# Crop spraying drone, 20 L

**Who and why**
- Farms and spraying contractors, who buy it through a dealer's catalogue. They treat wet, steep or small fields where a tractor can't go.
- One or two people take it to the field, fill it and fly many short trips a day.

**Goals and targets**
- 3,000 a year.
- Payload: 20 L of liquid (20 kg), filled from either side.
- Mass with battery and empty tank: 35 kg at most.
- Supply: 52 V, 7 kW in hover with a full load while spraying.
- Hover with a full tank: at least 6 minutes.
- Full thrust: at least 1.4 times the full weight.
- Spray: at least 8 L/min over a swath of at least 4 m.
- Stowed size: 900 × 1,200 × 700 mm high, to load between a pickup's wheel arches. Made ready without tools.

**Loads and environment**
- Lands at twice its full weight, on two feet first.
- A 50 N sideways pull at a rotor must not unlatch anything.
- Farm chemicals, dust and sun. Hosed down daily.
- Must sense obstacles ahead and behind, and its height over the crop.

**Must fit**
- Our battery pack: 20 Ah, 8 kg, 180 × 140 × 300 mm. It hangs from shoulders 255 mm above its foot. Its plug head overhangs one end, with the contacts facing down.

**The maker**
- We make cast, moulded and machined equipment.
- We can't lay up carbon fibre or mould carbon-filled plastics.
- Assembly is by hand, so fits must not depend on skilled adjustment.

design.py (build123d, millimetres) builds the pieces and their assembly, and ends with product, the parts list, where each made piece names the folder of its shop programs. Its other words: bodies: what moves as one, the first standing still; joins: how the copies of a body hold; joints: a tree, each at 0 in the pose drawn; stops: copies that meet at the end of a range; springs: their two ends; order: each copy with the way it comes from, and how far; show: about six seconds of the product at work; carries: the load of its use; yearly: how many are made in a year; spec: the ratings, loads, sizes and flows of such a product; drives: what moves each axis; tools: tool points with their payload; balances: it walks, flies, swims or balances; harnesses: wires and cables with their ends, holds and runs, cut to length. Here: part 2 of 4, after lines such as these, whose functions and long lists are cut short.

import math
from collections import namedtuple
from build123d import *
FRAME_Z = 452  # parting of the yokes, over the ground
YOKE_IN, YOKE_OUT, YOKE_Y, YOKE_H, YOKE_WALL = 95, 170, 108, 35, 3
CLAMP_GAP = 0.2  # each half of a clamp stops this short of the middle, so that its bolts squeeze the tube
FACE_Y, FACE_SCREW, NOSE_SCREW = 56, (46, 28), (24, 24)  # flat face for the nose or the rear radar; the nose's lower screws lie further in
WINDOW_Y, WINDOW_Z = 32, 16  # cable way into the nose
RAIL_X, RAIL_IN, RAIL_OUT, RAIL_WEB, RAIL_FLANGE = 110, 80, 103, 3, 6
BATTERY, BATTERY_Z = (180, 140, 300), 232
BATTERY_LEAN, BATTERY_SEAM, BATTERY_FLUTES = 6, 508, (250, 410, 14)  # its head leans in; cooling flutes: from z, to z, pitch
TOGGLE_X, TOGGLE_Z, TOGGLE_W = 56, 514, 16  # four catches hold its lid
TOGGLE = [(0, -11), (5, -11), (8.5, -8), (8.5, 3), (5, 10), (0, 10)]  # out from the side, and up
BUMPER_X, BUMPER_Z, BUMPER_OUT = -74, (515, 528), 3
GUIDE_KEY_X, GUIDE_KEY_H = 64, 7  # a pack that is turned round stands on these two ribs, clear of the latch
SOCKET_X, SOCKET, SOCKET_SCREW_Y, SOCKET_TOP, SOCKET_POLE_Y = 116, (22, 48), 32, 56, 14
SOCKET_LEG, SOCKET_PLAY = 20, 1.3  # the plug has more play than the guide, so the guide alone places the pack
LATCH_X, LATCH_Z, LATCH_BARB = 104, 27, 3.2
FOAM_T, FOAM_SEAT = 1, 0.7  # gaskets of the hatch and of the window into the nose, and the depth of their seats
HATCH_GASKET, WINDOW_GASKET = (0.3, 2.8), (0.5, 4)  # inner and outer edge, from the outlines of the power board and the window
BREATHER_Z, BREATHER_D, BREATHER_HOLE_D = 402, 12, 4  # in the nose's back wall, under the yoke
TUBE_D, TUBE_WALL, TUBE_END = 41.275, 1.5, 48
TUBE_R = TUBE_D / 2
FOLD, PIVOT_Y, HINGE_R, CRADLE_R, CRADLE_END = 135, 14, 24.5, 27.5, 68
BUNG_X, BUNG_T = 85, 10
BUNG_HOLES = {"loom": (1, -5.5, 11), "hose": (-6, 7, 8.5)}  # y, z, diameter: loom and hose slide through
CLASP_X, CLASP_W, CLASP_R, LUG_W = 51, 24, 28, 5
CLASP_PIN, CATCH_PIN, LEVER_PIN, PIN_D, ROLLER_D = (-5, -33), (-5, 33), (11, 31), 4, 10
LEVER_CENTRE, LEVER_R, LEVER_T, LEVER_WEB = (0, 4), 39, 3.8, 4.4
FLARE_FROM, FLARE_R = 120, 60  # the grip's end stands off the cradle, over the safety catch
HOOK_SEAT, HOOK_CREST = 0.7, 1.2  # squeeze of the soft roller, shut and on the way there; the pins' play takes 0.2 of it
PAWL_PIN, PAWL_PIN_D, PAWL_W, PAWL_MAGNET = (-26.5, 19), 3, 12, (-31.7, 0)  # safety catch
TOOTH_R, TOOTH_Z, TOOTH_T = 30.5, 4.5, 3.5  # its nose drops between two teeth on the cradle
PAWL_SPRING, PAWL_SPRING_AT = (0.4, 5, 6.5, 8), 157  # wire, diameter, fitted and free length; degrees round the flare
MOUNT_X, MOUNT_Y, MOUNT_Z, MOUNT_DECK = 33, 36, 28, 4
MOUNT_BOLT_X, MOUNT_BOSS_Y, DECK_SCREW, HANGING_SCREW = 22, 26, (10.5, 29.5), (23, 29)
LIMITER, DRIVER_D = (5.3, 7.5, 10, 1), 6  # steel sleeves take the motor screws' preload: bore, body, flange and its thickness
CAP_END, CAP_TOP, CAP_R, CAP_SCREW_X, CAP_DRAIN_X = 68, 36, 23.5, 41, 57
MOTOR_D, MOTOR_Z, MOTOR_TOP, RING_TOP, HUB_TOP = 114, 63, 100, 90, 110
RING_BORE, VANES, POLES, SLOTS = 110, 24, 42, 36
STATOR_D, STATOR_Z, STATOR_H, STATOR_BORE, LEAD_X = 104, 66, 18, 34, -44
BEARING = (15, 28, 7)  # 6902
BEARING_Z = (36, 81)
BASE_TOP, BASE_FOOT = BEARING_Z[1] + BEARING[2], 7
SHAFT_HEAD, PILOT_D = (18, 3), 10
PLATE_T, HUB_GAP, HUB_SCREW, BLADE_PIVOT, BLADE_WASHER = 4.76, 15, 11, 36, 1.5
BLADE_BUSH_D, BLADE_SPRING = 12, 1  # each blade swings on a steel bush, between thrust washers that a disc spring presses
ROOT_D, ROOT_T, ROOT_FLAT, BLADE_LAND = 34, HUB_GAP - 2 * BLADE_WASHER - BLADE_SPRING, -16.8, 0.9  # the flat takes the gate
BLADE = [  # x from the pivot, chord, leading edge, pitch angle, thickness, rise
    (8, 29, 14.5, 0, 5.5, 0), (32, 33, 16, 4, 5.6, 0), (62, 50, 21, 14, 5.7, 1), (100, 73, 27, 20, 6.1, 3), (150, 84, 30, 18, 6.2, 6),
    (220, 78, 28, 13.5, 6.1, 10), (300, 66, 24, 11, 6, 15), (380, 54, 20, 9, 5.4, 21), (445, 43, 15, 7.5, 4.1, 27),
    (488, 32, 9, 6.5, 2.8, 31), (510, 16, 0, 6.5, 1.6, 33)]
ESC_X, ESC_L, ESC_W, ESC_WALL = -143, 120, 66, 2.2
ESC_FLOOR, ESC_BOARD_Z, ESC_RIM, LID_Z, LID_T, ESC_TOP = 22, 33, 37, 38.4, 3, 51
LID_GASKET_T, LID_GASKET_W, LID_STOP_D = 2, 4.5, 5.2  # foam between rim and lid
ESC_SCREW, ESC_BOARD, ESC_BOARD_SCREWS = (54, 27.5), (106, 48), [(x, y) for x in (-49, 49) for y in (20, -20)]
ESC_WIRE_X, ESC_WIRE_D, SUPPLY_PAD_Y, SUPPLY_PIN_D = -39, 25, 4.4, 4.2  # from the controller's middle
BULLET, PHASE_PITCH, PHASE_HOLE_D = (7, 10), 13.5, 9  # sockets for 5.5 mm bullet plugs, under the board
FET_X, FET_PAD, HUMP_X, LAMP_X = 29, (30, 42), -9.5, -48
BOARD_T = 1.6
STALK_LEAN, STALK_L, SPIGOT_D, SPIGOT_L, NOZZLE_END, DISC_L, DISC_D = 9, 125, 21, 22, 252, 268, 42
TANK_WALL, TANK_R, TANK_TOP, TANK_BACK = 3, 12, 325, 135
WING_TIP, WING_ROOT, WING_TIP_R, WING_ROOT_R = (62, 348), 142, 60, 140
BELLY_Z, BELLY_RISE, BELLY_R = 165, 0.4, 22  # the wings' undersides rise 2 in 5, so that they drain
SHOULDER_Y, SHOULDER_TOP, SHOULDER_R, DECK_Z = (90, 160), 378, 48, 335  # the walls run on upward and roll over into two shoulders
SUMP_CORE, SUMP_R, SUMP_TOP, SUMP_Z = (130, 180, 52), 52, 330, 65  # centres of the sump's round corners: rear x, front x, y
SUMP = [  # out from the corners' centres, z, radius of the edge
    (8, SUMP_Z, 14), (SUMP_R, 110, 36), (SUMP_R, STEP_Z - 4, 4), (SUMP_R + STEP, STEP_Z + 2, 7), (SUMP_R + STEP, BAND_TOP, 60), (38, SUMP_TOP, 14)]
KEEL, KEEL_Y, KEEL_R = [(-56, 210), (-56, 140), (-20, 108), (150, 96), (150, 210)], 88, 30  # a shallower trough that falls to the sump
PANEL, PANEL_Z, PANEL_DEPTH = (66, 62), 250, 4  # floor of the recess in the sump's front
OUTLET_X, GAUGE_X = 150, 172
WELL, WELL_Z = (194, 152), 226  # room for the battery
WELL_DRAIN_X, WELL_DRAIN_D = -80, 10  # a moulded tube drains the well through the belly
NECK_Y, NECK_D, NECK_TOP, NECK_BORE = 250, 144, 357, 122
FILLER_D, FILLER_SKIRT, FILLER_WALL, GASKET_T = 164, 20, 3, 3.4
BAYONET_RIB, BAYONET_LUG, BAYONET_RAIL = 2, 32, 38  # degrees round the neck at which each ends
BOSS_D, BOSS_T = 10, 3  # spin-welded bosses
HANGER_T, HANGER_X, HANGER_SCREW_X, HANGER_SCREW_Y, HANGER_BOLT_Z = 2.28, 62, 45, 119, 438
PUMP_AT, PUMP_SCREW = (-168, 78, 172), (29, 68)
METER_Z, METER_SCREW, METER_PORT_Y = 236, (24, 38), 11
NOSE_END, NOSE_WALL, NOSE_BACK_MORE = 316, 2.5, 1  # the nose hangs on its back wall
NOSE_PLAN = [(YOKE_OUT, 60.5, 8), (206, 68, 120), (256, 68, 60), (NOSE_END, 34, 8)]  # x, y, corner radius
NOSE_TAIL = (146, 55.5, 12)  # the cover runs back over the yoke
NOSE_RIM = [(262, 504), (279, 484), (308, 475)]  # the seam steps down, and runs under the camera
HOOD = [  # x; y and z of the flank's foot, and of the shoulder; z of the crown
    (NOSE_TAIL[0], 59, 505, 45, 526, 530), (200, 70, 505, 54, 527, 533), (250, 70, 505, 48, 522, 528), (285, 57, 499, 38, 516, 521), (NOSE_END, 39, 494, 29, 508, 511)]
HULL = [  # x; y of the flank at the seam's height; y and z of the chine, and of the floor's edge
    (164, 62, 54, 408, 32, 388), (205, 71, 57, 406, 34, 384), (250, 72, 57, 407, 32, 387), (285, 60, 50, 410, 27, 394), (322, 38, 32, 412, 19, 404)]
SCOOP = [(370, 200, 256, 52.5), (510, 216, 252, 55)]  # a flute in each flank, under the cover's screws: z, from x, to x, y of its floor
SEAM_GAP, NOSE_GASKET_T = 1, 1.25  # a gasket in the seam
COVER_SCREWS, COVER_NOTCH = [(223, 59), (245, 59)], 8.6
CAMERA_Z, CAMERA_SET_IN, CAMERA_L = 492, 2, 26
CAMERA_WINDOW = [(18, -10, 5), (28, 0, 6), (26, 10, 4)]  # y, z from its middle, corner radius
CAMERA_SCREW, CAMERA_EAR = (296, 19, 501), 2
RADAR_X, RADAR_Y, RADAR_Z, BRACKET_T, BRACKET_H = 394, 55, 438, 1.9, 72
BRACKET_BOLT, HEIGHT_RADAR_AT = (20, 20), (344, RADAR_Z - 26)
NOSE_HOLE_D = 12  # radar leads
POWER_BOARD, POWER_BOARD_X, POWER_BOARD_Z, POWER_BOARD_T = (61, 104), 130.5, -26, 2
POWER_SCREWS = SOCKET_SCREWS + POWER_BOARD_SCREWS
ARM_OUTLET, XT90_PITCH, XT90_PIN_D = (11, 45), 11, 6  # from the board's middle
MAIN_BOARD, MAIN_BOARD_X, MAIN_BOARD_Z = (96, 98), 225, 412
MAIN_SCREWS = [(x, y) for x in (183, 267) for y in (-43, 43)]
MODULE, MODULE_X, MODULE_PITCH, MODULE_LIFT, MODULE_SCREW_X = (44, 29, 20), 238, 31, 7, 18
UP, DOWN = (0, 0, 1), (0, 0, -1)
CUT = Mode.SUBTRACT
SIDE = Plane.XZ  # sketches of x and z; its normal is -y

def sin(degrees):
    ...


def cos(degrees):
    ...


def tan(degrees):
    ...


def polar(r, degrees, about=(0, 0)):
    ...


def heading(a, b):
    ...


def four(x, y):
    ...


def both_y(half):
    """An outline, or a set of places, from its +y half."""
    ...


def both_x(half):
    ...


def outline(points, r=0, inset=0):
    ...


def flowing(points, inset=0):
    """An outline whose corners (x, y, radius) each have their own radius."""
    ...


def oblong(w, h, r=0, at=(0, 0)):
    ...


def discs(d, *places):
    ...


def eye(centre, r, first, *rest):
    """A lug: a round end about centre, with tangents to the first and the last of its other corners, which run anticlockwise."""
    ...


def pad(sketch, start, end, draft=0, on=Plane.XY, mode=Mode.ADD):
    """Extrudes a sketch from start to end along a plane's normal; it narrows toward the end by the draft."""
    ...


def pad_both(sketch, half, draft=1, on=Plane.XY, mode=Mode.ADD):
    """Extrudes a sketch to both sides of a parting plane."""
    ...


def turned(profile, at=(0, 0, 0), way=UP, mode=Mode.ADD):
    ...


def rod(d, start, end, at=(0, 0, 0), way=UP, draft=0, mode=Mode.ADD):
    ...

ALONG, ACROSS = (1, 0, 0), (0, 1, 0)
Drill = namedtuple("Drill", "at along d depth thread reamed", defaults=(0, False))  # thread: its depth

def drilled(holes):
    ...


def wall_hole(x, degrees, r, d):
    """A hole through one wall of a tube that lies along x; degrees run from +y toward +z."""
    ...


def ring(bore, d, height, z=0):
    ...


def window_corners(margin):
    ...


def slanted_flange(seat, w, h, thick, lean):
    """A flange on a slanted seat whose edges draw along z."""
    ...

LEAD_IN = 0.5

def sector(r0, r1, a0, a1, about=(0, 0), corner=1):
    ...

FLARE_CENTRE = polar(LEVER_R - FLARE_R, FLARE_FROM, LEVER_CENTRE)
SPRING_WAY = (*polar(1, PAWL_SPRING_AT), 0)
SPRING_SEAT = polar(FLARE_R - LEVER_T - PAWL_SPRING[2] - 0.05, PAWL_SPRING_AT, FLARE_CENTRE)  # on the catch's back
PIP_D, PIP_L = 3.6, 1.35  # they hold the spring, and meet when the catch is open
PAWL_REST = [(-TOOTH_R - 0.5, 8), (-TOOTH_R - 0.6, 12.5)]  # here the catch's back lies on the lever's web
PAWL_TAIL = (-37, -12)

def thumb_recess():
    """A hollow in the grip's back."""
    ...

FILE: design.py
def make_lock_lever():
    """A curved grip on a web; the web's hook draws the clasp shut and comes to rest past its crest."""
    reach, toward = math.dist(LEVER_PIN, CATCH_PIN), heading(LEVER_PIN, CATCH_PIN)
    near, far = reach - ROLLER_D / 2 - 0.6, reach + ROLLER_D / 2
    with BuildSketch() as throat:
        add(discs(ROLLER_D + 0.6, CATCH_PIN))
        add(discs(2 * (far - HOOK_SEAT), LEVER_PIN), mode=Mode.INTERSECT)
        add(outline([polar(r, toward + a, LEVER_PIN) for r, a in ((near + 0.5, 0), (far - HOOK_SEAT - 0.05, 0), (far - HOOK_CREST, 14), (far + 2, 30), (near, 50), (near - 0.3, 20))]))
    with BuildSketch() as web:
        add(sector(20, LEVER_R - 1, 70, 167, LEVER_CENTRE))
        add(sector(FLARE_R - 10, FLARE_R - 1.5, FLARE_FROM, 155, FLARE_CENTRE))
        Circle(CLASP_R + 0.4, mode=CUT)
        add(discs(8.4, LEVER_PIN))
        add(discs(6, polar(CRADLE_R + 3, 130)))  # lies on the cradle when shut
        add(throat.sketch, mode=CUT)
        add(outline([*PAWL_REST, (-31.5, 15), (-50, 15), (-50, 0), (-31, 0)]), mode=CUT)
        add(discs(PIN_D + 0.2, LEVER_PIN), mode=CUT)
        add(discs(PAWL_PIN_D + 0.2, PAWL_PIN), mode=CUT)
    with BuildSketch() as grip:
        with BuildLine():
            curls = [CenterArc(LEVER_CENTRE, LEVER_R - depth, FLARE_FROM, -57) for depth in (0, LEVER_T)]
            flares = [CenterArc(FLARE_CENTRE, FLARE_R - depth, FLARE_FROM, 42) for depth in (0, LEVER_T)]
            for outer, inner in (curls, flares):
                Line(outer @ 1, inner @ 1)
        make_face()
        corners = grip.vertices().sort_by(Axis.X)
        fillet(corners[:2] + corners[-2:], 1)
    with BuildPart() as lever:
        pad(web.sketch, -LEVER_WEB / 2, LEVER_WEB / 2)
        pad_both(grip.sketch, CLASP_W / 2)
        add(thumb_recess(), mode=CUT)
        rod(PIP_D, PAWL_SPRING[2] + 1, PAWL_SPRING[2] - PIP_L, (*SPRING_SEAT, 0), SPRING_WAY, 10)
    return lever.part


def pawl_slot():
    """Room for the lever's web between the catch's cheeks."""
    with BuildPart() as slot:
        pad(outline([*PAWL_REST, (-38, PAWL_REST[1][1]), (-39, 60), (-19, 60), (-20, PAWL_REST[0][1])]), -5, 5)
        pad(outline(both_y([(7, LEVER_WEB / 2 + 0.1), (61, LEVER_WEB / 2 + 0.7)])), -40, 0, on=Plane.YZ, mode=Mode.INTERSECT)
    return slot.part


MAGNET_D, MAGNET_T = 4, 2


def make_safety_catch():
    """A sprung pawl astride the lever's web, and its narrow tip. A finger lifts its tail before the lever can open; it rides over the tooth as the lever shuts."""
    nose, clear, half = -CRADLE_R - 0.3, PAWL_REST[0][0], TOOTH_Z - 0.6
    back = [polar(along, PAWL_SPRING_AT - 90, SPRING_SEAT) for along in (6, -3.5)]
    with BuildPart() as catch:
        pad_both(eye(PAWL_PIN, 3.5, *back, (-36, -4), *((PAWL_TAIL[0] + way * 1.6, PAWL_TAIL[1]) for way in (-1, 1)),
                     (clear - 0.8, -half), (nose, -half), (nose, half), (clear, half), (clear, 9), (-27, 11.5)), PAWL_W / 2, 0.6)
        rod(PIP_D, -1, PIP_L, (*SPRING_SEAT, 0), SPRING_WAY, 10)
        add(pawl_slot(), mode=CUT)
        rod(PAWL_PIN_D, -PAWL_W, PAWL_W, (*PAWL_PIN, 0), mode=CUT)
        for way in (-1, 1):  # the magnet goes in on the side of the sensor
            rod(MAGNET_D + 0.1, way * PAWL_W / 2, way * (PAWL_W / 2 - MAGNET_T), (*PAWL_MAGNET, 0), mode=CUT)
            rod(3, way * (PAWL_W / 2 - MAGNET_T), way * 1.2, (*PAWL_MAGNET, 0), draft=1, mode=CUT)
    return catch.part


def make_catch_spring():
    wire, d, fitted, _ = PAWL_SPRING
    return ring(d - 2 * wire, d, fitted)


def make_catch_roller():
    return ring(PIN_D, ROLLER_D, CLASP_W, -CLASP_W / 2)


BUNG_D = 39.2  # 0.9 oversize in the tube


def make_cable_bung():
    """Holds the harness and the hose on each side of the fold"""
    with BuildPart() as bung:
        rod(BUNG_D, 0, BUNG_T)
        for y, z, d in BUNG_HOLES.values():
            pad(discs(d, (y, z)), 0, BUNG_T, mode=CUT)
    return bung.part


def make_bung_plug():
    """Shuts the hose's hole in a front arm"""
    r = BUNG_HOLES["hose"][2] / 2
    with BuildPart() as plug:
        turned([(0, 2), (r + 1.5, 2), (r + 1.5, 0), (r + 0.15, 0), (r + 0.15, 1 - BUNG_T), (r - 0.5, -BUNG_T), (0, -BUNG_T)])
    return plug.part


# ---------------------------------------------------------------- arm tips

MOUNT_R = TUBE_R + 3


def mount_hose_way():
    return oblong(18, 16, at=(0, MOUNT_DECK - MOUNT_Z)), 0, -9, 3, SIDE


def deck_holes(way):
    """Seats for the sleeves above; below, the hanging bolts' holes and notches through which the motor screws go in straight."""
    if way > 0:
        return discs(LIMITER[1], *both_x([DECK_SCREW]))
    return discs(5.5, *both_x([HANGING_SCREW])) + [oblong(LIMITER[2] + 0.6, 16.6, 4, (x, y + 3)) for x, y in both_x([DECK_SCREW])]


def make_mount_half():
    """Two of these clamp the tube; the motor stands on their upper decks, the stalk or the aerial hangs from the lower."""
    inside = MOUNT_Z - MOUNT_DECK
    with BuildPart() as half:
        pad(oblong(2 * MOUNT_X, 2 * MOUNT_Z + 8), 0, -MOUNT_Y, 1, SIDE)
        pad(oblong(80, 80), -MOUNT_Z, MOUNT_Z, mode=Mode.INTERSECT)
        for x in (-15.5, 15.5):
            pad(oblong(28.5, 2 * inside, 2, (x, 0)), -MOUNT_Y, -4, 0.5, SIDE, CUT)
        rod(2 * MOUNT_R, 1.5 - MOUNT_X, MOUNT_X - 1.5, way=ALONG)
        bolts = [(-MOUNT_BOLT_X, 0), (MOUNT_BOLT_X, 0)]
        pad(discs(11.5, *bolts), -15, -MOUNT_BOSS_Y, 2, SIDE)
        pad(discs(5.3, *bolts), 0, -MOUNT_Y, on=SIDE, mode=CUT)
        rod(TUBE_D, -MOUNT_X, MOUNT_X, way=ALONG, mode=CUT)
        for way in (-1, 1):
            pad(deck_holes(way), way * MOUNT_Z, way * (inside - 1), mode=CUT)
        pad(*mount_hose_way(), mode=CUT)
        split(bisect_by=SIDE.offset(-CLAMP_GAP), keep=Keep.BOTTOM)
    return half.part


def cap_outline(inset):
    with BuildSketch() as sketch:
        add(eye((0, 0), CAP_R - inset, (CAP_R - 2 - inset, CAP_TOP - inset), (inset + 2 - CAP_R, CAP_TOP - inset)))
        fillet(sketch.vertices().group_by(Axis.Y)[-1], 8 - inset)
    return sketch.sketch


END_CAP_HOLES = [*(wall_hole(CAP_SCREW_X, a, CAP_R, 3.2) for a in (0, 180)), wall_hole(CAP_DRAIN_X, -90, CAP_R, 13)]


def end_cap_moulding():
    with BuildPart() as cap:
        pad(cap_outline(0), MOUNT_X, CAP_END, 1, Plane.YZ)
        fillet(cap.edges().group_by(Axis.X)[-1], 3)
        pad(cap_outline(2.5), MOUNT_X, CAP_END - 2.5, 1, Plane.YZ, CUT)
        pad(oblong(2.2, 13.4, at=(0, TUBE_R + 6.5)), CAP_END - 2, MOUNT_X + 2, 0.6, Plane.YZ)  # rib that lies on the tube
    return cap.part


def make_end_cap():
    with BuildPart() as cap:
        add(end_cap_moulding())
        drilled(END_CAP_HOLES)
    return cap.part


def make_blade_strap():
    """A rubber ring with an eye, to which the folded blades are tied for transport."""
    with BuildPart() as strap:
        rod(TUBE_D + 6, 0, 8)
        pad(eye((0, -32), 6, (7, -20), (-7, -20)), 0, 8)
        rod(TUBE_D - 1, 0, 8, mode=CUT)
        rod(5, 0, 8, (0, -32, 0), mode=CUT)
    return strap.part


# ---------------------------------------------------------------- motors and propellers

STOCK = 0.6  # left on cast faces that are machined
BEARING_SEAT = BEARING[1] / 2 - 0.004  # a light press, M7
BASE_BORE = [(15, MOUNT_Z), (15, BEARING_Z[0] - 1), (BEARING_SEAT, BEARING_Z[0]), (BEARING_SEAT, BEARING_Z[0] + BEARING[2]), (12.5, BEARING_Z[0] + BEARING[2]),
             (12.5, BEARING_Z[1]), (BEARING_SEAT, BEARING_Z[1]), (BEARING_SEAT, BASE_TOP - LEAD_IN), (BEARING_SEAT + LEAD_IN, BASE_TOP)]
STATOR_SEAT = [(STATOR_BORE / 2 - 0.02 - LEAD_IN, BASE_TOP), (STATOR_BORE / 2 - 0.02, BASE_TOP - LEAD_IN), (STATOR_BORE / 2 - 0.02, STATOR_Z), (26, STATOR_Z)]
BASE_WAIST = 62  # where the two cores meet
BASE_HOLES = [Drill((x, y, MOUNT_Z), UP, 5, 12, 9) for x, y in four(*DECK_SCREW)]


def motor_base_casting():
    with BuildPart() as base:
        pad(outline(both_y([(-28, 18), (-17, MOUNT_Y), (17, MOUNT_Y), (28, 18)]), 5), MOUNT_Z - STOCK, MOUNT_Z + BASE_FOOT, 3)
        turned([(0, MOUNT_Z + 1), (19.5, MOUNT_Z + 1), (18.5, STATOR_Z), (STATOR_BORE / 2 + STOCK, BASE_TOP + STOCK), (0, BASE_TOP + STOCK)])
        with PolarLocations(0, 8):
            pad(oblong(8, 4, 1.5, (21, 0)), MOUNT_Z + 1, STATOR_Z + STOCK, 1.3)
        turned([(0, MOUNT_Z - STOCK), (13.6, MOUNT_Z - STOCK), (13.2, BEARING_Z[0] + 6), (12.1, BEARING_Z[0] + 6.5), (11.5, BASE_WAIST), (12.1, BEARING_Z[1] + STOCK),
                (13.2, BEARING_Z[1] + 1), (13.5, BASE_TOP + STOCK), (0, BASE_TOP + STOCK)], mode=CUT)
    return base.part


def make_motor_base():
    with BuildPart() as base:
        add(motor_base_casting())
        turned([(0, MOUNT_Z - 1), (45, MOUNT_Z - 1), (45, MOUNT_Z), *BASE_BORE, *STATOR_SEAT, (26, BASE_TOP + 2), (0, BASE_TOP + 2)], mode=CUT)
        drilled(BASE_HOLES)
    return base.part


BELL_FLOOR, SPIGOT_Z = MOTOR_TOP - 3, RING_TOP - 4
BELL_BORE = BEARING[0] - 0.05  # the shaft is pressed in
BELL_HOLES = [Drill((x, y, HUB_TOP), DOWN, 4, 18, 15) for x, y in four(HUB_SCREW, HUB_SCREW)]
SPIGOT_R, HEAD_R, HEAD_Z = RING_BORE / 2 - 0.02, SHAFT_HEAD[0] / 2 + 0.1, HUB_TOP - SHAFT_HEAD[1]
BELL_SPIGOT = [(SPIGOT_R - LEAD_IN, SPIGOT_Z), (SPIGOT_R, SPIGOT_Z + LEAD_IN), (SPIGOT_R, RING_TOP), (MOTOR_D / 2, RING_TOP), (MOTOR_D / 2, MOTOR_TOP + 0.5)]
BELL_RECESS = [(HEAD_R, HUB_TOP), (HEAD_R, HEAD_Z), (BELL_BORE / 2 + LEAD_IN, HEAD_Z), (BELL_BORE / 2, HEAD_Z - LEAD_IN)]


def rotor_bell_casting():
    """A disc with fan vanes under it; the magnet ring sits on the vanes' tips."""
    with BuildPart() as bell:
        rod(MOTOR_D + 2 * STOCK, BELL_FLOOR, MOTOR_TOP, draft=4)
        turned([(0, BASE_TOP - STOCK), (9.4, BASE_TOP - STOCK), (9.6, BASE_TOP + 1), (12, BASE_TOP + 2), (12.5, BELL_FLOOR), (13, MOTOR_TOP), (12.5, HUB_TOP + STOCK), (0, HUB_TOP + STOCK)])
        pad(discs(10, *four(HUB_SCREW, HUB_SCREW)), MOTOR_TOP, HUB_TOP + STOCK, 3)
        with PolarLocations(0, VANES, 7.5):
            pad(oblong(30, 2.4, at=(39, 0)), BELL_FLOOR, RING_TOP + 0.5, 3)
            pad(oblong(5.6, 4.4, 1, (53.8, 0)), BELL_FLOOR, SPIGOT_Z, 2)
        pad(discs(3, *four(HUB_SCREW, HUB_SCREW)), HUB_TOP + STOCK, MOTOR_TOP + 2, 2, mode=CUT)
        turned([(0, BASE_TOP - STOCK), (7, BASE_TOP - STOCK), (6.6, BELL_FLOOR), (7.1, HUB_TOP + STOCK), (0, HUB_TOP + STOCK)], mode=CUT)
    return bell.part


def make_rotor_bell():
    """It is spun with its shaft and magnet ring, and balanced with putty between the vanes"""
    with BuildPart() as bell:
        add(rotor_bell_casting())
        turned([(0, BASE_TOP - 1), (11, BASE_TOP - 1), (11, BASE_TOP), (BELL_BORE / 2, BASE_TOP), *BELL_RECESS[::-1], (25, HUB_TOP), (25, HUB_TOP + 1), (0, HUB_TOP + 1)], mode=CUT)
        turned([*BELL_SPIGOT, (60, BELL_SPIGOT[-1][1]), (60, SPIGOT_Z)], mode=CUT)
        drilled(BELL_HOLES)
    return bell.part


SHAFT_R, SHAFT_THREAD = BEARING[0] / 2 - 0.005, 15
SHAFT = [(SHAFT_R - LEAD_IN, BEARING_Z[0] + 0.2), (SHAFT_R, BEARING_Z[0] + 1), (SHAFT_R, HUB_TOP - SHAFT_HEAD[1]), (SHAFT_HEAD[0] / 2, HUB_TOP - SHAFT_HEAD[1]),
         (SHAFT_HEAD[0] / 2, HUB_TOP - 0.5), (PILOT_D / 2 - 0.05, HUB_TOP - 0.5), (PILOT_D / 2 - 0.05, HUB_TOP + 4), (PILOT_D / 2 - 0.55, HUB_TOP + 4.5)]


def make_motor_shaft():
    """The bell lifts under its head; a screw and washer under the lower bearing take that lift."""
    with BuildPart() as shaft:
        turned([(0, SHAFT[0][1]), *SHAFT, (0, SHAFT[-1][1])])
        drilled([Drill((0, 0, SHAFT[0][1]), UP, 6, SHAFT_THREAD + 5, SHAFT_THREAD)])
    return shaft.part


SPACER = (15.25, 19.05, BEARING_Z[1] - BEARING_Z[0] - BEARING[2])


def make_bearing_spacer():
    return ring(*SPACER)


PLATE_OUTLINE, PLATE_R = both_y(both_x([(BLADE_PIVOT + 15, 13), (14, 21)])), 10
PLATE_HOLES = [(PILOT_D, (0, 0)), *((8.1, (x, 0)) for x in (-BLADE_PIVOT, BLADE_PIVOT)), *((4.5, at) for at in four(HUB_SCREW, HUB_SCREW))]


def make_clamp_plate():
    with BuildPart() as plate:
        pad(outline(PLATE_OUTLINE, PLATE_R), 0, PLATE_T)
        for d, at in PLATE_HOLES:
            pad(discs(d, at), 0, PLATE_T, mode=CUT)
    return plate.part


def blade_point(station, along, above):
    """A point of a blade's section: along is 0 at the leading edge and 1 at the trailing edge."""
    x, chord, lead, pitch, _, rise = station
    y = lead - along * chord
    return Vector(x, y * cos(pitch), rise + y * sin(pitch) + above)


def blade_section(station):
    """A solid aerofoil, 7 to 10% thick to hold its pitch and fuller toward the neck, with a narrow land at each edge where the mould parts."""
    belly, taper = (0.5, 0.3) if station[0] < 40 else (0.3, 0.6) if station[0] < 80 else (0.12, 1)
    fullness = [(0, 0), (0.04, 0.42), (0.13, 0.8), (0.3, 1), (0.5, 0.9), (0.75, 0.53), (1, 0)]
    upper, lower = ([blade_point(station, u, way * (BLADE_LAND / 2 + share * f ** taper * (station[4] - BLADE_LAND))) for u, f in fullness]
                    for way, share in ((1, 1 - belly), (-1, belly)))
    steps = [math.sqrt(u + 0.02) for u, _ in fullness]
    return Face(Wire([Edge.make_spline(upper, parameters=steps), Edge.make_line(upper[-1], lower[-1]),
                      Edge.make_spline(lower, parameters=steps), Edge.make_line(lower[0], upper[0])]))


def make_blade(hand):
    """hand 1 turns anticlockwise from above."""
    with BuildPart() as blade:  # blades are sorted by their moment about the pivot, and fitted in matched pairs
        loft([blade_section(station) for station in BLADE])
        pad_both(discs(ROOT_D), ROOT_T / 2, 2)
        for way in (-1, 1):
            with PolarLocations(0, 4):
                pad(sector(BLADE_BUSH_D / 2 + 3.4, ROOT_D / 2 - 2, -38, 38), way * ROOT_T / 2, way * 2, 2, mode=CUT)
        rod(BLADE_BUSH_D + 0.2, -ROOT_T, ROOT_T, mode=CUT)
        split(bisect_by=Plane.YZ.offset(ROOT_FLAT))
        if hand < 0:
            mirror(about=Plane.XZ, mode=Mode.REPLACE)
    return blade.part


# ---------------------------------------------------------------- speed controllers, about their middle

ESC_DRAFT, ESC_WINDOW_D, PHASE_Z = 0.8, ESC_WIRE_D + 3, ESC_BOARD_Z - BULLET[0] / 2
TRAY_HOLES = [Drill((ESC_L / 2 - PHASE_Z * tan(ESC_DRAFT), k * PHASE_PITCH, PHASE_Z), (-1, 0, 0), PHASE_HOLE_D, 5.6) for k in (-1, 0, 1)]


def tray_moulding():
    room = oblong(ESC_L - 2 * ESC_WALL - 1, ESC_W - 2 * ESC_WALL - 1, 2)
    with BuildPart() as tray:
        pad(oblong(ESC_L, ESC_W, 4.5), CLAMP_GAP, ESC_RIM, ESC_DRAFT)
        pad(oblong(ESC_L - 2 * ESC_WALL, ESC_W - 2 * ESC_WALL, 2.5), 0, ESC_FLOOR, ESC_DRAFT, mode=CUT)
        pad(room, ESC_RIM, ESC_FLOOR + ESC_WALL, ESC_DRAFT, mode=CUT)
        for x, y in four(ESC_SCREW[0] + 0.3, ESC_SCREW[1] + 0.3):  # bosses, run into the corners
            pad(oblong(7.8, 7.8, 3, (x, y)), ESC_FLOOR + 1, CLAMP_GAP, 0.6)
            pad(oblong(7.4, 7.4, 3, (x, y)), ESC_FLOOR + 1, ESC_RIM, 0.6)
        pad(discs(LID_STOP_D, *four(*ESC_SCREW)), ESC_RIM, LID_Z, 1)
        pad(discs(6.4, *ESC_BOARD_SCREWS), ESC_FLOOR + 1, ESC_BOARD_Z, 1)
        for x, y in both_y([(FET_X + way * 11, ESC_BOARD[1] / 2 + 2) for way in (-1, 1)]):  # ribs that back the board against the thermal pad
            pad(oblong(1.8, 10, 0.6, (x, y)), ESC_FLOOR + 1, ESC_BOARD_Z, 0.6)
        rod(TUBE_D, -ESC_L, ESC_L, way=ALONG, mode=CUT)
        pad(discs(2.95, *four(*ESC_SCREW)), 0, ESC_FLOOR - 1.5, 0.6, mode=CUT)
        pad(discs(2.45, *four(*ESC_SCREW)), LID_Z, ESC_FLOOR + 1.3, 0.6, mode=CUT)
        pad(discs(2.3, *ESC_BOARD_SCREWS), ESC_BOARD_Z, ESC_FLOOR + ESC_WALL, 0.6, mode=CUT)
        pad(discs(ESC_WINDOW_D, (ESC_WIRE_X, 0)), ESC_FLOOR, ESC_FLOOR + ESC_WALL, mode=CUT)
    return tray.part


def make_controller_tray():
    with BuildPart() as tray:
        add(tray_moulding())
        drilled(TRAY_HOLES)
    return tray.part


TUBE_SEAL_TOP = ESC_FLOOR + 0.35


def make_tube_seal():
    """Lines the wire hole in the tube, and seals the tray's floor round it"""
    with BuildPart() as seal:
        rod(ESC_WINDOW_D + 5, TUBE_SEAL_TOP, 14.5, draft=1)
        rod(TUBE_D, -20, 20, way=ALONG, mode=CUT)
        rod(ESC_WIRE_D, TUBE_SEAL_TOP, 13)
        rod(TUBE_D - 2 * TUBE_WALL - 3, -20, 20, way=ALONG, mode=CUT)
        rod(ESC_WIRE_D - 3, TUBE_SEAL_TOP, 10, mode=CUT)
    return seal.part


LID = (ESC_L - 1, ESC_W - 1)
LID_GASKET_WINDOW = both_y(both_x([(LID[0] / 2 - LID_GASKET_W, LID[1] / 2 - 13.5), (LID[0] / 2 - 13.5, LID[1] / 2 - LID_GASKET_W)]))


def make_lid_gasket():
    with BuildPart() as gasket:
        pad(oblong(*LID, 4), 0, LID_GASKET_T)
        pad(outline(LID_GASKET_WINDOW, 3), 0, LID_GASKET_T, mode=CUT)
        pad(discs(LID_STOP_D, *four(*ESC_SCREW)), 0, LID_GASKET_T, mode=CUT)
    return gasket.part


def make_controller_clamp():
    with BuildPart() as clamp:
        turned(both_y([(0, ESC_L / 2), (TUBE_R, ESC_L / 2), (TUBE_R + 4, ESC_L / 2 - 1), (TUBE_R + 4, ESC_L / 2 - 9), (TUBE_R + ESC_WALL, ESC_L / 2 - 11)]), way=ALONG)
        split(bisect_by=Plane.XY.offset(-CLAMP_GAP), keep=Keep.BOTTOM)
        pad(oblong(ESC_L - 1, ESC_W + 2, 4.5), -CLAMP_GAP, -3, 2)
        pad(discs(9, *four(*ESC_SCREW)), -1, -CLAMP_SEAT, 1)
        rod(TUBE_D, -ESC_L, ESC_L, way=ALONG, mode=CUT)
        pad(discs(4.1, *four(*ESC_SCREW)), 0, -CLAMP_SEAT, 0.7, mode=CUT)
    return clamp.part


CLAMP_SEAT = 13
PAD_T, PAD_TOP = 3, ESC_BOARD_Z + BOARD_T + 2.3  # the pad lies on the bare board, over the transistors' thermal vias
LAMP = (9, 26)


def make_controller_lid():
    top = LID_Z + LID_T
    with BuildPart() as lid:
        pad(oblong(*LID, 4), LID_Z, top, 3)
        pad(oblong(46, 53, 4, (HUMP_X, 0)), top, ESC_TOP, 4)  # over the capacitors
        for x in (*range(18, 49, 6), -37):
            pad(oblong(2.6, 48, 1.1, (x, 0)), top, ESC_TOP, 2.5)
        pad(oblong(*FET_PAD, 2, (FET_X, 0)), LID_Z, PAD_TOP, 3)  # presses the thermal pad
        pad(discs(4.5, *both_y([(x, LID[1] / 2 - 3) for x in (-16, 35)])), top, top + 2, 10)
        pad(oblong(41.5, 48.5, 2, (HUMP_X, 0)), LID_Z, ESC_TOP - 2.5, 4, mode=CUT)
        pad(oblong(*LAMP, 2, (LAMP_X, 0)), top, LID_Z, 3, mode=CUT)
        pad(discs(3.6, *four(*ESC_SCREW)), top, LID_Z, 3, mode=CUT)
    return lid.part


def make_thermal_pad():
    with BuildPart() as sheet:
        pad(oblong(*FET_PAD, 2), 0, PAD_T)
    return sheet.part


def make_lamp_lens():
    with BuildPart() as lens:
        pad(oblong(LAMP[0] + 5, LAMP[1] + 5, 4), 0, 11, 5)
        fillet(lens.edges().group_by(Axis.Z)[-1], 2.5)
        pad(oblong(LAMP[0] + 1, LAMP[1] + 1, 2), 0, 9, 5, mode=CUT)
    return lens.part


# ---------------------------------------------------------------- nozzles: z runs up the stalk, from the mount

STALK_SEAT = Rot(0, STALK_LEAN, 0)
STALK_LEAD_L, NOZZLE_SCREW_L = 34, STALK_L - 10
STALK_HOLES = [*(Drill(tuple((STALK_SEAT * Pos(x, y)).position), tuple(-Plane(STALK_SEAT).z_dir), d, 7) for d, at in ((5.5, HANGING_SCREW), (DRIVER_D, DECK_SCREW)) for x, y in four(*at)),
               *(Drill((0, way * 13.8, -NOZZLE_SCREW_L), (0, -way, 0), 3.4, 5) for way in (-1, 1)), Drill((19.5, 0, -STALK_LEAD_L), (-1, 0, 0), 14, 10)]


def stalk_moulding():
    with BuildPart() as stalk:
        turned([(0, 6), (20, 6), (18.8, -52), (15.5, -62), (13.5, -STALK_L), (0, -STALK_L)])
        split(bisect_by=Plane(STALK_SEAT).offset(-1), keep=Keep.BOTTOM)
        slanted_flange(STALK_SEAT, 60, 2 * MOUNT_Y, MOUNT_DECK, STALK_LEAN)
        turned([(0, 6), (17, 6), (15.8, -51), (12.5, -61), (SPIGOT_D / 2 + 0.35, SPIGOT_L - STALK_L), (SPIGOT_D / 2 + 0.1, -STALK_L), (0, -STALK_L)], mode=CUT)
    return stalk.part


def make_nozzle_stalk():
    with BuildPart() as stalk:
        add(stalk_moulding())
        drilled(STALK_HOLES)
    return stalk.part


SPINDLE_D, SPINDLE_FLAT = 6, 2.5


def spindle_section(play=0):
    with BuildSketch() as sketch:
        Circle(SPINDLE_D / 2 + play)
        add(oblong(4, 10, at=(SPINDLE_FLAT + play + 2, 0)), mode=CUT)
    return sketch.sketch


def make_spray_disc():
    """Liquid falls into the ring between hub and vanes and is thrown off the rim. A flat in the hub drives it."""
    with BuildPart() as disc:
        rod(DISC_D, 0, 2, draft=10)
        rod(11, 2, 12, draft=1)
        with PolarLocations(0, 18):
            pad(oblong(10, 1.5, at=(15, 0)), 2, 12, 1)
        turned([(12, 12), (DISC_D / 2, 3), (DISC_D / 2, 14), (12, 14)], mode=CUT)
        pad(spindle_section(0.13), 12, 2, 0.6, mode=CUT)
        rod(3.2, 0, 2, mode=CUT)
    return disc.part


# ---------------------------------------------------------------- tank

def blend(body, lump, r, mode=Mode.ADD):
    """Adds a lump or cuts it away, with a fillet where it meets the rest."""
    before = body.part
    add(lump, mode=mode)
    fillet(new_edges(before, lump, combined=body.part), r)


def fore_and_aft(points, margin):
    """A cutter of one section in y and z, longer than the tank."""
    with BuildPart() as cutter:
        pad(flowing(points, -margin), -200, 200, on=Plane.YZ)
    return cutter.part


def wing_body(inset):
    """Both wings with their shoulders: one wall, from which the undersides, the wings' tops and the deck between the shoulders are carved."""
    (inner, outer), far, sky = SHOULDER_Y, WING_TIP[1] + 20, SHOULDER_TOP + 22
    under = both_x([(WING_ROOT, BELLY_Z, 45), (far, BELLY_Z + BELLY_RISE * (far - WING_ROOT), 0), (far, 0, 0)])
    tops = [[(way * y, z, r) for y, z, r in ((outer, TANK_TOP, 10), (far, TANK_TOP, 0), (far, sky, 0), (outer - 16, sky, 0))] for way in (1, -1)]
    deck = both_x([(inner, DECK_Z, 4), (inner + 4, sky, 0)])
    with BuildPart() as wings:
        pad(flowing(both_y(both_x([(TANK_BACK, WING_ROOT, WING_ROOT_R), (*WING_TIP, WING_TIP_R)])), inset), BELLY_Z - 10, SHOULDER_TOP - inset)
        fillet(wings.edges().group_by(Axis.Z)[-1], SHOULDER_R - inset)
        blend(wings, fore_and_aft(under, inset), BELLY_R - inset, CUT)
        for points in (*tops, deck):
            blend(wings, fore_and_aft(points, inset), TANK_R - inset, CUT)
    return wings.part


def sump_body(inset):
    """One profile, run round the sump's sides and corners."""
    back, front, y = SUMP_CORE
    middle = (back + front) / 2

    def side(start):
        return flowing(both_x([(start + out, z, r) for out, z, r in SUMP]), inset) & oblong(200, 800, at=(100, 0))

    with BuildPart() as sump:
        revolve(Pos(front, y) * (SIDE * side(0)), Axis((front, y, 0), UP), 90)
        pad(Pos(middle, 0) * side(front - middle), 0, -y, on=SIDE)
        pad(Pos(y, 0) * side(0), middle, front, on=Plane.YZ)
        mirror(about=Plane.YZ.offset(middle))
        mirror(about=Plane.XZ)
    return sump.part


def keel_body(inset):
    with BuildPart() as keel:
        pad(outline(KEEL, inset=KEEL_R), KEEL_R - KEEL_Y, KEEL_Y - KEEL_R, on=SIDE)
        offset(amount=KEEL_R - inset, kind=Kind.ARC)
    return keel.part


def bayonet_rail():
    """One of the four on a neck, with a ramp and a stop rib for a lug of the cap."""
    r, under = NECK_D / 2, NECK_TOP + GASKET_T - FILLER_SKIRT + FILLER_WALL
    with BuildPart() as rail:
        pad(sector(r - 1, r + 3.5, 0, BAYONET_RAIL, corner=0.5), under, under + 3)
        pad(sector(r - 1, r + 3.5, 0, BAYONET_RIB, corner=0.5), under - 4, under)
        with Locations(Rot(0, 0, BAYONET_RAIL)):
            pad(outline([(-10, under), (0.5, under), (0.5, under + 2.1)]), r - 4, r + 4, on=Plane.YZ, mode=CUT)
    return rail.part

def tank_body(inset=0):
    """The tank's outside, or with inset the room in it: two wings, a keel that falls to a deep sump in front, a well for the battery between two shoulders."""
    with BuildPart() as neck:
        rod(NECK_D - 2 * inset, TANK_TOP - 10, NECK_TOP - inset, (0, NECK_Y, 0))
        fillet(neck.edges().sort_by(Axis.Z)[-1], 6 - inset)
    with BuildPart() as tank:
        add(wing_body(inset))
        blend(tank, keel_body(inset), 8 + inset)
        blend(tank, sump_body(inset), 5 + inset)
        pad(oblong(WELL[0] + 2 * inset, WELL[1] + 2 * inset, 16 + inset), DECK_Z + 1, WELL_Z - inset, 1.5, mode=CUT)
        lips = tank.edges(Select.LAST).group_by(Axis.Z)
        fillet(lips[-1], 7 - inset)
        fillet([e for e in tank.edges() if abs(e.center().Z - WELL_Z + inset) < 0.01 and abs(e.center().Y) < WELL[1] and abs(e.center().X) < 0.55 * WELL[0]], 4 + inset)
        for lump in (neck.part, neck.part.mirror(Plane.XZ)):
            blend(tank, lump, 2 + inset)
        rod(WELL_DRAIN_D + 2 * inset, WELL_Z, BELLY_Z, (WELL_DRAIN_X, 0, 0), draft=-3, mode=CUT)
        fillet(tank.edges(Select.LAST).filter_by(GeomType.CIRCLE), 6 - inset)
        if not inset:
            rail = bayonet_rail()
            with Locations((0, NECK_Y), (0, -NECK_Y)), PolarLocations(0, 4):
                add(rail)
        floor = SUMP_CORE[1] + SUMP_R - PANEL_DEPTH - inset
        pad(offset(oblong(*PANEL, 10, (0, PANEL_Z)), 0.1 + inset * tan(20)), floor, floor + 14, -50, Plane.YZ, CUT)
    return tank.part


HANGER_BOSSES = [(x, y, SHOULDER_TOP) for x, y in four(HANGER_SCREW_X, HANGER_SCREW_Y)]
PUMP_BOSSES = [(-TANK_BACK, sy * PUMP_AT[1] + way * PUMP_SCREW[0], PUMP_AT[2] + PUMP_SCREW[1]) for sy in (1, -1) for way in (1, -1)]
METER_BOSSES = [(-TANK_BACK, y, METER_Z + z) for y, z in four(*METER_SCREW)]
PORT_D = 24
TANK_HOLES = [*(Drill(at, DOWN, BOSS_D, 8) for at in HANGER_BOSSES), *(Drill(at, ALONG, BOSS_D, 8) for at in PUMP_BOSSES + METER_BOSSES),
              Drill((OUTLET_X, 0, SUMP_Z), UP, PORT_D, 13), Drill((GAUGE_X, 0, SUMP_TOP), DOWN, PORT_D, 13)]


def make_tank():
    with BuildPart() as tank:
        add(tank_body())
        add(tank_body(TANK_WALL), mode=CUT)
        pad(discs(NECK_BORE, *both_y([(0, NECK_Y)])), NECK_TOP, NECK_TOP - 6, mode=CUT)
        drilled(TANK_HOLES)
    return tank.part


VENT_D, FILLER_BORE = 66, NECK_D + 9.4
GASKET = (NECK_BORE + 6, NECK_D - 4, 5)  # closed-cell EPDM, squeezed to GASKET_T


def lug_window():
    """The blade that forms the top of a lug leaves a slot outside the gasket."""
    return sector(NECK_D / 2 + 0.4, FILLER_BORE / 2 + 0.7, BAYONET_RIB - 1, BAYONET_LUG + 1, corner=0.5), FILLER_WALL, FILLER_WALL - FILLER_SKIRT, 1


def make_filler_cap():
    """z = 0 is the face that presses the gasket. Air enters through four holes under the vent hood."""
    with BuildPart() as cap:
        rod(FILLER_BORE + 2 * FILLER_WALL + 1, -FILLER_SKIRT, FILLER_WALL, draft=1.5)
        fillet(cap.edges().sort_by(Axis.Z)[-1], 2)
        with PolarLocations(0, 24):
            pad(oblong(9, 3.6, 1.5, (FILLER_D / 2 - 4.5, 0)), -FILLER_SKIRT, 0.5, 1.5)
        rod(FILLER_BORE, -FILLER_SKIRT, 0, draft=1, mode=CUT)
        add(ring(GASKET[0] - 1, GASKET[0] + 2.6, 2, -2))  # the gasket is stretched over it
        add(ring(VENT_D - 8, VENT_D - 4.9, 1.2, FILLER_WALL))  # locates the vent hood
        with PolarLocations(0, 4):
            pad(sector(NECK_D / 2 + 0.8, FILLER_BORE / 2 + 1, BAYONET_RIB, BAYONET_LUG, corner=0.5), -FILLER_SKIRT, FILLER_WALL - FILLER_SKIRT)
            pad(*lug_window(), mode=CUT)
        pad(discs(3, (0, 0), *four(4, 4)), 0, FILLER_WALL, mode=CUT)
    return cap.part


def make_vent_hood():
    with BuildPart() as hood:
        rod(VENT_D, 0, 11, draft=10)
        fillet(hood.edges().sort_by(Axis.Z)[-1], 3)
        rod(VENT_D - 4.4, 0, 9, draft=10, mode=CUT)
        pad(discs(2.5, *four(15, 15)), 8, 11, mode=CUT)
    return hood.part


def make_cap_gasket():
    return ring(*GASKET)


HANGER_FOOT, HANGER_TOP, HANGER_OUT = SHOULDER_TOP + BOSS_T, HANGER_BOLT_Z + 12, HANGER_SCREW_Y + 10


def bent_section(points, thick):
    """A strip of sheet along its middle line, bent at an inside radius of one thickness."""
    with BuildSketch() as sketch:
        with BuildLine():
            FilletPolyline(*points, radius=1.5 * thick)
        trace(line_width=thick)
    return sketch.sketch


def make_tank_hanger():
    y, z = RAIL_OUT + HANGER_T / 2, HANGER_FOOT + HANGER_T / 2
    with BuildPart() as hanger:
        pad(bent_section([(y, HANGER_TOP), (y, z), (HANGER_OUT, z)], HANGER_T), -HANGER_X, HANGER_X, on=Plane.YZ)
        pad(discs(5.5, *both_x([(HANGER_SCREW_X, HANGER_BOLT_Z)])), 0, -HANGER_OUT, on=SIDE, mode=CUT)
        pad(discs(6, *both_x([(HANGER_SCREW_X, HANGER_SCREW_Y)])), HANGER_FOOT, HANGER_TOP, mode=CUT)
    return hanger.part


# ---------------------------------------------------------------- nose

SEAM = [(100, NOSE_RIM[0][1]), *NOSE_RIM, (400, NOSE_RIM[1][1])]  # x and z
SEAM_HIGH, SEAM_LOW, NOSE_Z = NOSE_RIM[0][1], NOSE_RIM[-1][1], min(row[-1] for row in HULL)
COVER_SEAM = [(x, z + SEAM_GAP) for x, z in SEAM]
NOSE_BACK_HOLES = both_x([(FACE_SCREW[0], FRAME_Z + FACE_SCREW[1]), (NOSE_SCREW[0], FRAME_Z - NOSE_SCREW[1])])
NOSE_FRONT_HOLES = [(y, RADAR_Z + z) for y, z in four(*BRACKET_BOLT)]
DRIVER_HOLES, DRIVER_HOLE_D = both_x([NOSE_BACK_HOLES[1]]), 9  # a driver reaches the lower screws here; the cheeks, bedded in silicone, shut them


def nose_openings(end):
    """The window and the holes in the tub's front (1) or back (-1) wall."""
    if end > 0:
        sketches = discs(4.6, *NOSE_FRONT_HOLES), discs(NOSE_HOLE_D, (0, RADAR_Z)), discs(DRIVER_HOLE_D, *DRIVER_HOLES)
        return [(sketch, NOSE_END, NOSE_END - 4, 1, Plane.YZ) for sketch in sketches]
    sketches = oblong(2 * WINDOW_Y, 2 * WINDOW_Z, 6, (0, FRAME_Z)), discs(4.6, *NOSE_BACK_HOLES), discs(BREATHER_HOLE_D, (0, BREATHER_Z))
    seat = Pos(0, FRAME_Z) * outline(window_corners(WINDOW_GASKET[1] + 0.3), 3)
    return [(seat, YOKE_OUT, YOKE_OUT + FOAM_SEAT, 3, Plane.YZ), *((sketch, YOKE_OUT, YOKE_OUT + 4.5, 1, Plane.YZ) for sketch in sketches)]


def nose_plan(inset=0, back=0, front=0):
    """The outline of the seam; back and front move its ends outward."""
    (x0, y0, r0), *sides, (x1, y1, r1) = NOSE_PLAN
    return flowing(both_y([(x0 - back, y0 - back / 5, r0), *sides, (x1 + front, y1 - front / 2, r1)]), inset)


def hull_body(inset):
    """Flanks that lean in to a round bilge, over a floor that rises toward the radar."""
    with BuildPart() as hull:
        loft([Plane.YZ.offset(x) * flowing(both_x([(floor_y, floor_z, 26), (chine_y, chine_z, 14), (y, SEAM_HIGH + 4, 0)]), inset)
              for x, y, chine_y, chine_z, floor_y, floor_z in HULL])
    return hull.part


def scoops(margin, top):
    with BuildPart() as scoop:
        loft([Plane.XY.offset(z) * flowing([(x0 - 20, y + 24, 0), (x0, y, 5), (x1, y, 5), (x1 + 10, y + 24, 0)], -margin) for z, x0, x1, y in SCOOP], ruled=True)
        split(bisect_by=Plane.XY.offset(top), keep=Keep.BOTTOM)
        mirror(about=Plane.XZ)
    return scoop.part


def tub_room():
    with BuildPart() as room:
        pad(nose_plan(NOSE_WALL + 0.5, 1 - NOSE_BACK_MORE, 1), SEAM_HIGH, NOSE_Z, 0.6)
        add(hull_body(NOSE_WALL), mode=Mode.INTERSECT)
        add(scoops(NOSE_WALL, SEAM_HIGH + 1), mode=CUT)
        pad(discs(6.2, *MAIN_SCREWS), MAIN_BOARD_Z, NOSE_Z, -1, mode=CUT)
    return room.part


def make_nose_tub():
    with BuildPart() as tub:
        pad(nose_plan(0, 2.4, 2.4), SEAM_HIGH, NOSE_Z - 2, 1)
        add(hull_body(0), mode=Mode.INTERSECT)
        pad(oblong(NOSE_END - YOKE_OUT, 200, at=((NOSE_END + YOKE_OUT) / 2, 0)), NOSE_Z - 2, SEAM_HIGH, mode=Mode.INTERSECT)  # flat ends, formed by slides
        add(scoops(0, SEAM_HIGH - NOSE_WALL), mode=CUT)
        for x, y in both_y(COVER_SCREWS):  # bosses, run into the flutes' floors
            pad(oblong(7.6, 11, 3, (x, y - math.copysign(1.7, y))), SEAM_HIGH, SEAM_HIGH - 12, 1.5)
        add(tub_room(), mode=CUT)
        pad(outline([*SEAM, (400, 600), (100, 600)]), -100, 100, on=SIDE, mode=CUT)
        pad(discs(6.5, *both_y(COVER_SCREWS)), SEAM_HIGH, SEAM_HIGH + SEAM_GAP, 3)  # they limit the gasket's squeeze
        pad(discs(2.9, *both_y(COVER_SCREWS)), SEAM_HIGH + SEAM_GAP, SEAM_HIGH - 10, 0.6, mode=CUT)
        pad(discs(2.4, *MAIN_SCREWS), MAIN_BOARD_Z, MAIN_BOARD_Z - 8.6, 0.6, mode=CUT)
        for opening in nose_openings(1) + nose_openings(-1):
            pad(*opening, mode=CUT)
    return tub.part


def nose_wall_at(z):
    """Thickness of the tub's front wall, which grows downward with the core's draft."""
    return NOSE_WALL - 0.5 + (SEAM_HIGH - z) * tan(0.6)


def hood_body(inset):
    """A wedge that narrows and falls toward the camera: a crowned top between two sloping flanks."""
    def section(foot_y, foot_z, y, z, crown):
        points = both_x([(foot_y, SEAM_LOW - 10, 0), (foot_y, foot_z, 10), (y, z, 9)])
        return flowing([*points[:3], (0, crown, 150), *points[3:]], inset)

    with BuildPart() as hood:
        loft([Plane.YZ.offset(x) * section(*row) for x, *row in HOOD])
        if not inset:
            fillet([edge for face in hood.faces().filter_by(Plane.YZ) for edge in face.edges().sort_by(Axis.Z)[1:]], 4)
    return hood.part


def cover_plan(inset=0):
    return flowing(both_y([NOSE_TAIL, *NOSE_PLAN[1:]]), inset)


COVER_SEAT = SEAM_HIGH + SEAM_GAP + NOSE_WALL


def cover_notches(margin):
    """The screws' heads lie sunk in the flanks."""
    wide = COVER_NOTCH + 2 * margin
    return Sketch() + [oblong(wide, wide + 20, wide / 2 - 0.3, (x, y + math.copysign(10, y))) for x, y in both_y(COVER_SCREWS)]


def camera_outline(inset=0):
    return flowing(both_x([(y, CAMERA_Z + z, r) for y, z, r in CAMERA_WINDOW]), inset)


def camera_window(end):
    return camera_outline(), NOSE_END - 5, end, -2, Plane.YZ


def cover_room():
    """A cross wall parts the tail from the sealed room, and lies on the gasket."""
    x, y, z = CAMERA_SCREW
    with BuildPart() as room:
        pad(nose_plan(NOSE_WALL), SEAM_LOW - 1, 540, 1.5)
        pad(cover_plan(NOSE_WALL) & oblong(2 * YOKE_OUT + 3, 200), SEAM_LOW - 1, 540, 1.5)
        add(hood_body(NOSE_WALL), mode=Mode.INTERSECT)
        pad(cover_notches(1), SEAM_LOW - 2, 540, -2, mode=CUT)
        pad(discs(5.8, *both_y([(x, y)])), z, 540, -1, mode=CUT)
    return room.part


def make_nose_cover():
    x, y, z = CAMERA_SCREW
    with BuildPart() as cover:
        pad(cover_plan(), SEAM_LOW - 0.5, 540, 1.5)
        add(hood_body(0), mode=Mode.INTERSECT)
        pad(cover_notches(0), COVER_SEAT, 540, -2, mode=CUT)
        add(cover_room(), mode=CUT)
        pad(outline([*COVER_SEAM, (400, 400), (100, 400)]), -100, 100, on=SIDE, mode=CUT)
        pad(discs(3.8, *both_y(COVER_SCREWS)), SEAM_HIGH, COVER_SEAT, mode=CUT)
        pad(discs(2.4, *both_y([(x, y)])), z, z + 9, 0.6, mode=CUT)
        pad(*camera_window(NOSE_END + 1), mode=CUT)
    return cover.part


def make_nose_gasket():
    """Follows the stepped seam."""
    with BuildPart() as gasket:
        pad(outline([*SEAM, *((x, z + NOSE_GASKET_T) for x, z in SEAM[::-1])]), -100, 100, on=SIDE)
        pad(nose_plan(0.3), NOSE_Z, 540, mode=Mode.INTERSECT)
        pad(nose_plan(4.3), NOSE_Z, 540, mode=CUT)
    return gasket.part


BRACKET_END = RADAR_X + 22
RADAR_SCREWS = [(RADAR_X - 18, RADAR_Z + z) for z in (-24, 24)]
HEIGHT_SCREWS = [(HEIGHT_RADAR_AT[0] + x, HEIGHT_RADAR_AT[1]) for x in (-10, 10)]
CHEEK_HOLES = [(20, both_y([(RADAR_X + 3, 17)])), (4.5, both_y([(x, z - RADAR_Z) for x, z in (RADAR_SCREWS[0], *HEIGHT_SCREWS)]))]  # diameter, x and z
CHEEK_R, CHEEK_IN = 10, 12


def make_radar_cheek():
    """One on each side of the front radars, about their axis."""
    x, y = NOSE_END + BRACKET_T / 2, RADAR_Y + BRACKET_T / 2
    with BuildPart() as cheek:
        pad(bent_section([(BRACKET_END, y), (x, y), (x, CHEEK_IN)], BRACKET_T), -BRACKET_H / 2, BRACKET_H / 2)
        fillet(cheek.edges().filter_by(Axis.Y).group_by(Axis.X)[-1] + cheek.edges().filter_by(Axis.X).group_by(Axis.Y)[0], CHEEK_R)
        for d, places in CHEEK_HOLES:
            pad(discs(d, *places), -70, 70, on=SIDE, mode=CUT)
        pad(discs(4.5, *both_y([BRACKET_BOLT])), NOSE_END, NOSE_END + BRACKET_T, on=Plane.YZ, mode=CUT)
    return cheek.part


# ---------------------------------------------------------------- boards, bare, about their middles

BOARD_R, BOARD_HOLE = 3, 3.2
POWER_BOARD_HOLES = [(x - POWER_BOARD_X, y) for x, y in POWER_SCREWS]
MAIN_BOARD_HOLES = [*((x - MAIN_BOARD_X, y) for x, y in MAIN_SCREWS),
                    *((MODULE_X - MAIN_BOARD_X + way * MODULE_SCREW_X, k * MODULE_PITCH) for k in (1, 0, -1) for way in (-1, 1))]


def bare_board(size, thick, holes, *terminals):
    with BuildPart() as board:
        pad(oblong(*size, BOARD_R), 0, thick)
        for sketch in (discs(BOARD_HOLE, *holes), *terminals):
            pad(sketch, 0, thick, mode=CUT)
    return board.part


def make_power_board():
    return bare_board(POWER_BOARD, POWER_BOARD_T, POWER_BOARD_HOLES, discs(6.4, *both_y([(SOCKET_X - POWER_BOARD_X, SOCKET_POLE_Y)])),
                      discs(XT90_PIN_D, *((x + way * XT90_PITCH / 2, y) for x, y in four(*ARM_OUTLET) for way in (-1, 1))))


def make_main_board():
    return bare_board(MAIN_BOARD, BOARD_T, MAIN_BOARD_HOLES)


def make_controller_board():
    return bare_board(ESC_BOARD, BOARD_T, ESC_BOARD_SCREWS, discs(SUPPLY_PIN_D, *both_y([(ESC_WIRE_X, SUPPLY_PAD_Y)])))


# ---------------------------------------------------------------- bought units

BATTERY_SHOULDER = FRAME_Z + YOKE_H
SOCKET_FOOT = POWER_BOARD_Z + POWER_BOARD_T


POWER_BLADES = (-18, -14, -10, 10, 14, 18)  # three to a pole, gripped by spring contacts in the socket's slots


BATTERY_TOP = BATTERY_Z + BATTERY[2]
PLUG_TOP = BATTERY_TOP - 6


def battery_head():
    with BuildPart() as head:
        pad(oblong(*BATTERY[:2], 15), BATTERY_SHOULDER + 6, BATTERY_TOP, BATTERY_LEAN)
        fillet(head.edges().group_by(Axis.Z)[-1], 8)
    return head.part


def make_battery():
    """A fluted case; its lid has the grip, and the plug head with four lamps for the charge."""
    length, width, _ = BATTERY
    top, (low, high, pitch) = BATTERY_TOP, BATTERY_FLUTES
    flutes = Sketch() + [oblong(8, high - low, 3, (k * pitch, (low + high) / 2)) for k in range(-3, 4)]
    with BuildPart() as battery:
        pad(oblong(length, width, 15), BATTERY_Z, BATTERY_SHOULDER + 6)
        fillet(battery.edges().group_by(Axis.Z)[0], 6)
        add(battery_head())
        pad(oblong(length, width, 15) - oblong(length - 5.6, width - 5.6, 12.2), BATTERY_SEAM, BATTERY_SEAM + 1.2, mode=CUT)
        pad(outline(both_x([(width / 2 + 9, BATTERY_SHOULDER), (width / 2 + 9, BATTERY_SHOULDER + 6), (width / 2 - 3, BATTERY_SEAM - 3)])), -40, 40, on=Plane.YZ)  # shoulders
        for way in (-1, 1):
            for plane, half in ((SIDE, width / 2), (Plane.YZ, length / 2)):
                pad(flutes, way * half, way * (half - 2), on=plane, mode=CUT)
            for x in (-TOGGLE_X, TOGGLE_X):  # a seat between two cheeks for each catch
                pad(oblong(TOGGLE_W + 8, 26, 3, (x, TOGGLE_Z - 1)), way * (width / 2 - 8), way * (width / 2 + 3), on=SIDE)
                pad(oblong(TOGGLE_W + 1, 30, at=(x, TOGGLE_Z)), way * width / 2, way * (width / 2 + 3), on=SIDE, mode=CUT)
        pad(oblong(64, SOCKET[1] + 14, 6, (SOCKET_X - 14, 0)), BATTERY_SHOULDER + 5, PLUG_TOP, 2)  # plug head
        pad(oblong(SOCKET[0] + 2 * SOCKET_PLAY, SOCKET[1] + 2 * SOCKET_PLAY, 3, (SOCKET_X, 0)), BATTERY_SHOULDER, FRAME_Z + SOCKET_TOP + 2, mode=CUT)
        for y in POWER_BLADES:
            pad(oblong(11, 1, at=(SOCKET_X, y)), FRAME_Z + SOCKET_TOP + 2, BATTERY_SHOULDER + 6)
        for at in both_y([(GUIDE_KEY_X, width / 2)]):
            pad(oblong(6, 2 * GUIDE_KEY_H + 2, 1, at), BATTERY_Z, BATTERY_SHOULDER + 2, mode=CUT)
        pad(discs(3, *((SOCKET_X - 18, y) for y in range(-9, 10, 6))), PLUG_TOP, PLUG_TOP - 0.6, mode=CUT)
        pad(oblong(20, 34, 2, (10.3 - LATCH_X, 0)), BATTERY_SHOULDER + LATCH_Z - 8, BATTERY_SHOULDER + LATCH_Z - 0.1)  # ledge for the latch
        for y in (-27, 27):
            pad(oblong(110, 32, 10, (0, y)), top, top - 26, 4, mode=CUT)
        pad(oblong(84, 30), top - 12, top - 26, mode=CUT)  # under the grip
    return battery.part


def make_battery_catch():
    with BuildPart() as catch:
        pad(outline(TOGGLE, 1), -TOGGLE_W / 2, TOGGLE_W / 2, on=Plane.YZ)
        pad(discs(1.4, *((TOGGLE[2][0], z) for z in (-5.5, -2.5, 0.5))), -TOGGLE_W / 2, TOGGLE_W / 2, on=Plane.YZ, mode=CUT)
    return catch.part


def make_battery_button():
    with BuildPart() as button:
        rod(20, 0, 8, draft=12)
        fillet(button.edges().sort_by(Axis.Z)[-1], 3)
    return button.part


def make_battery_bumper():
    """Rubber round the lid's rear end, on which the pack is laid down."""
    with BuildPart() as bumper:
        pad(oblong(BATTERY[0] + 2 * BUMPER_OUT, BATTERY[1] + 2 * BUMPER_OUT, 18), *BUMPER_Z)
        fillet(bumper.edges().filter_by(Plane.XY), 4)
        split(bisect_by=Plane.YZ.offset(BUMPER_X), keep=Keep.BOTTOM)
        add(battery_head(), mode=CUT)
    return bumper.part


def make_battery_socket():
    """Its contacts float in the housing, whose legs are screwed through the board to the lower yoke, so the solder carries no load."""
    top, legs, poles = SOCKET_FOOT + SOCKET_LEG, both_y([(0, SOCKET_SCREW_Y)]), both_y([(0, SOCKET_POLE_Y)])
    with BuildPart() as socket:
        pad(oblong(*SOCKET, 2.5), top - 6, SOCKET_TOP)
        chamfer(socket.edges().group_by(Axis.Z)[-1], 1.5)
        pad(oblong(9, 2 * SOCKET_SCREW_Y + 8, 3.5), top - 6, top)
        pad(discs(7, *legs), SOCKET_FOOT, top)
        pad(discs(3.4, *legs), SOCKET_FOOT, top, mode=CUT)
        pad(discs(11, *poles), SOCKET_FOOT, top)
        pad(discs(6.2, *poles), SOCKET_FOOT, POWER_BOARD_Z - 1.5)
        pad(oblong(2.5, 5), SOCKET_FOOT, top)  # the data pins
        for y in POWER_BLADES:
            pad(oblong(14, 2.8, at=(0, y)), SOCKET_TOP - 16, SOCKET_TOP, mode=CUT)
        pad(discs(1.6, *both_y([(0, 2)])), SOCKET_TOP - 10, SOCKET_TOP, mode=CUT)
    return socket.part


STUD_L = 8
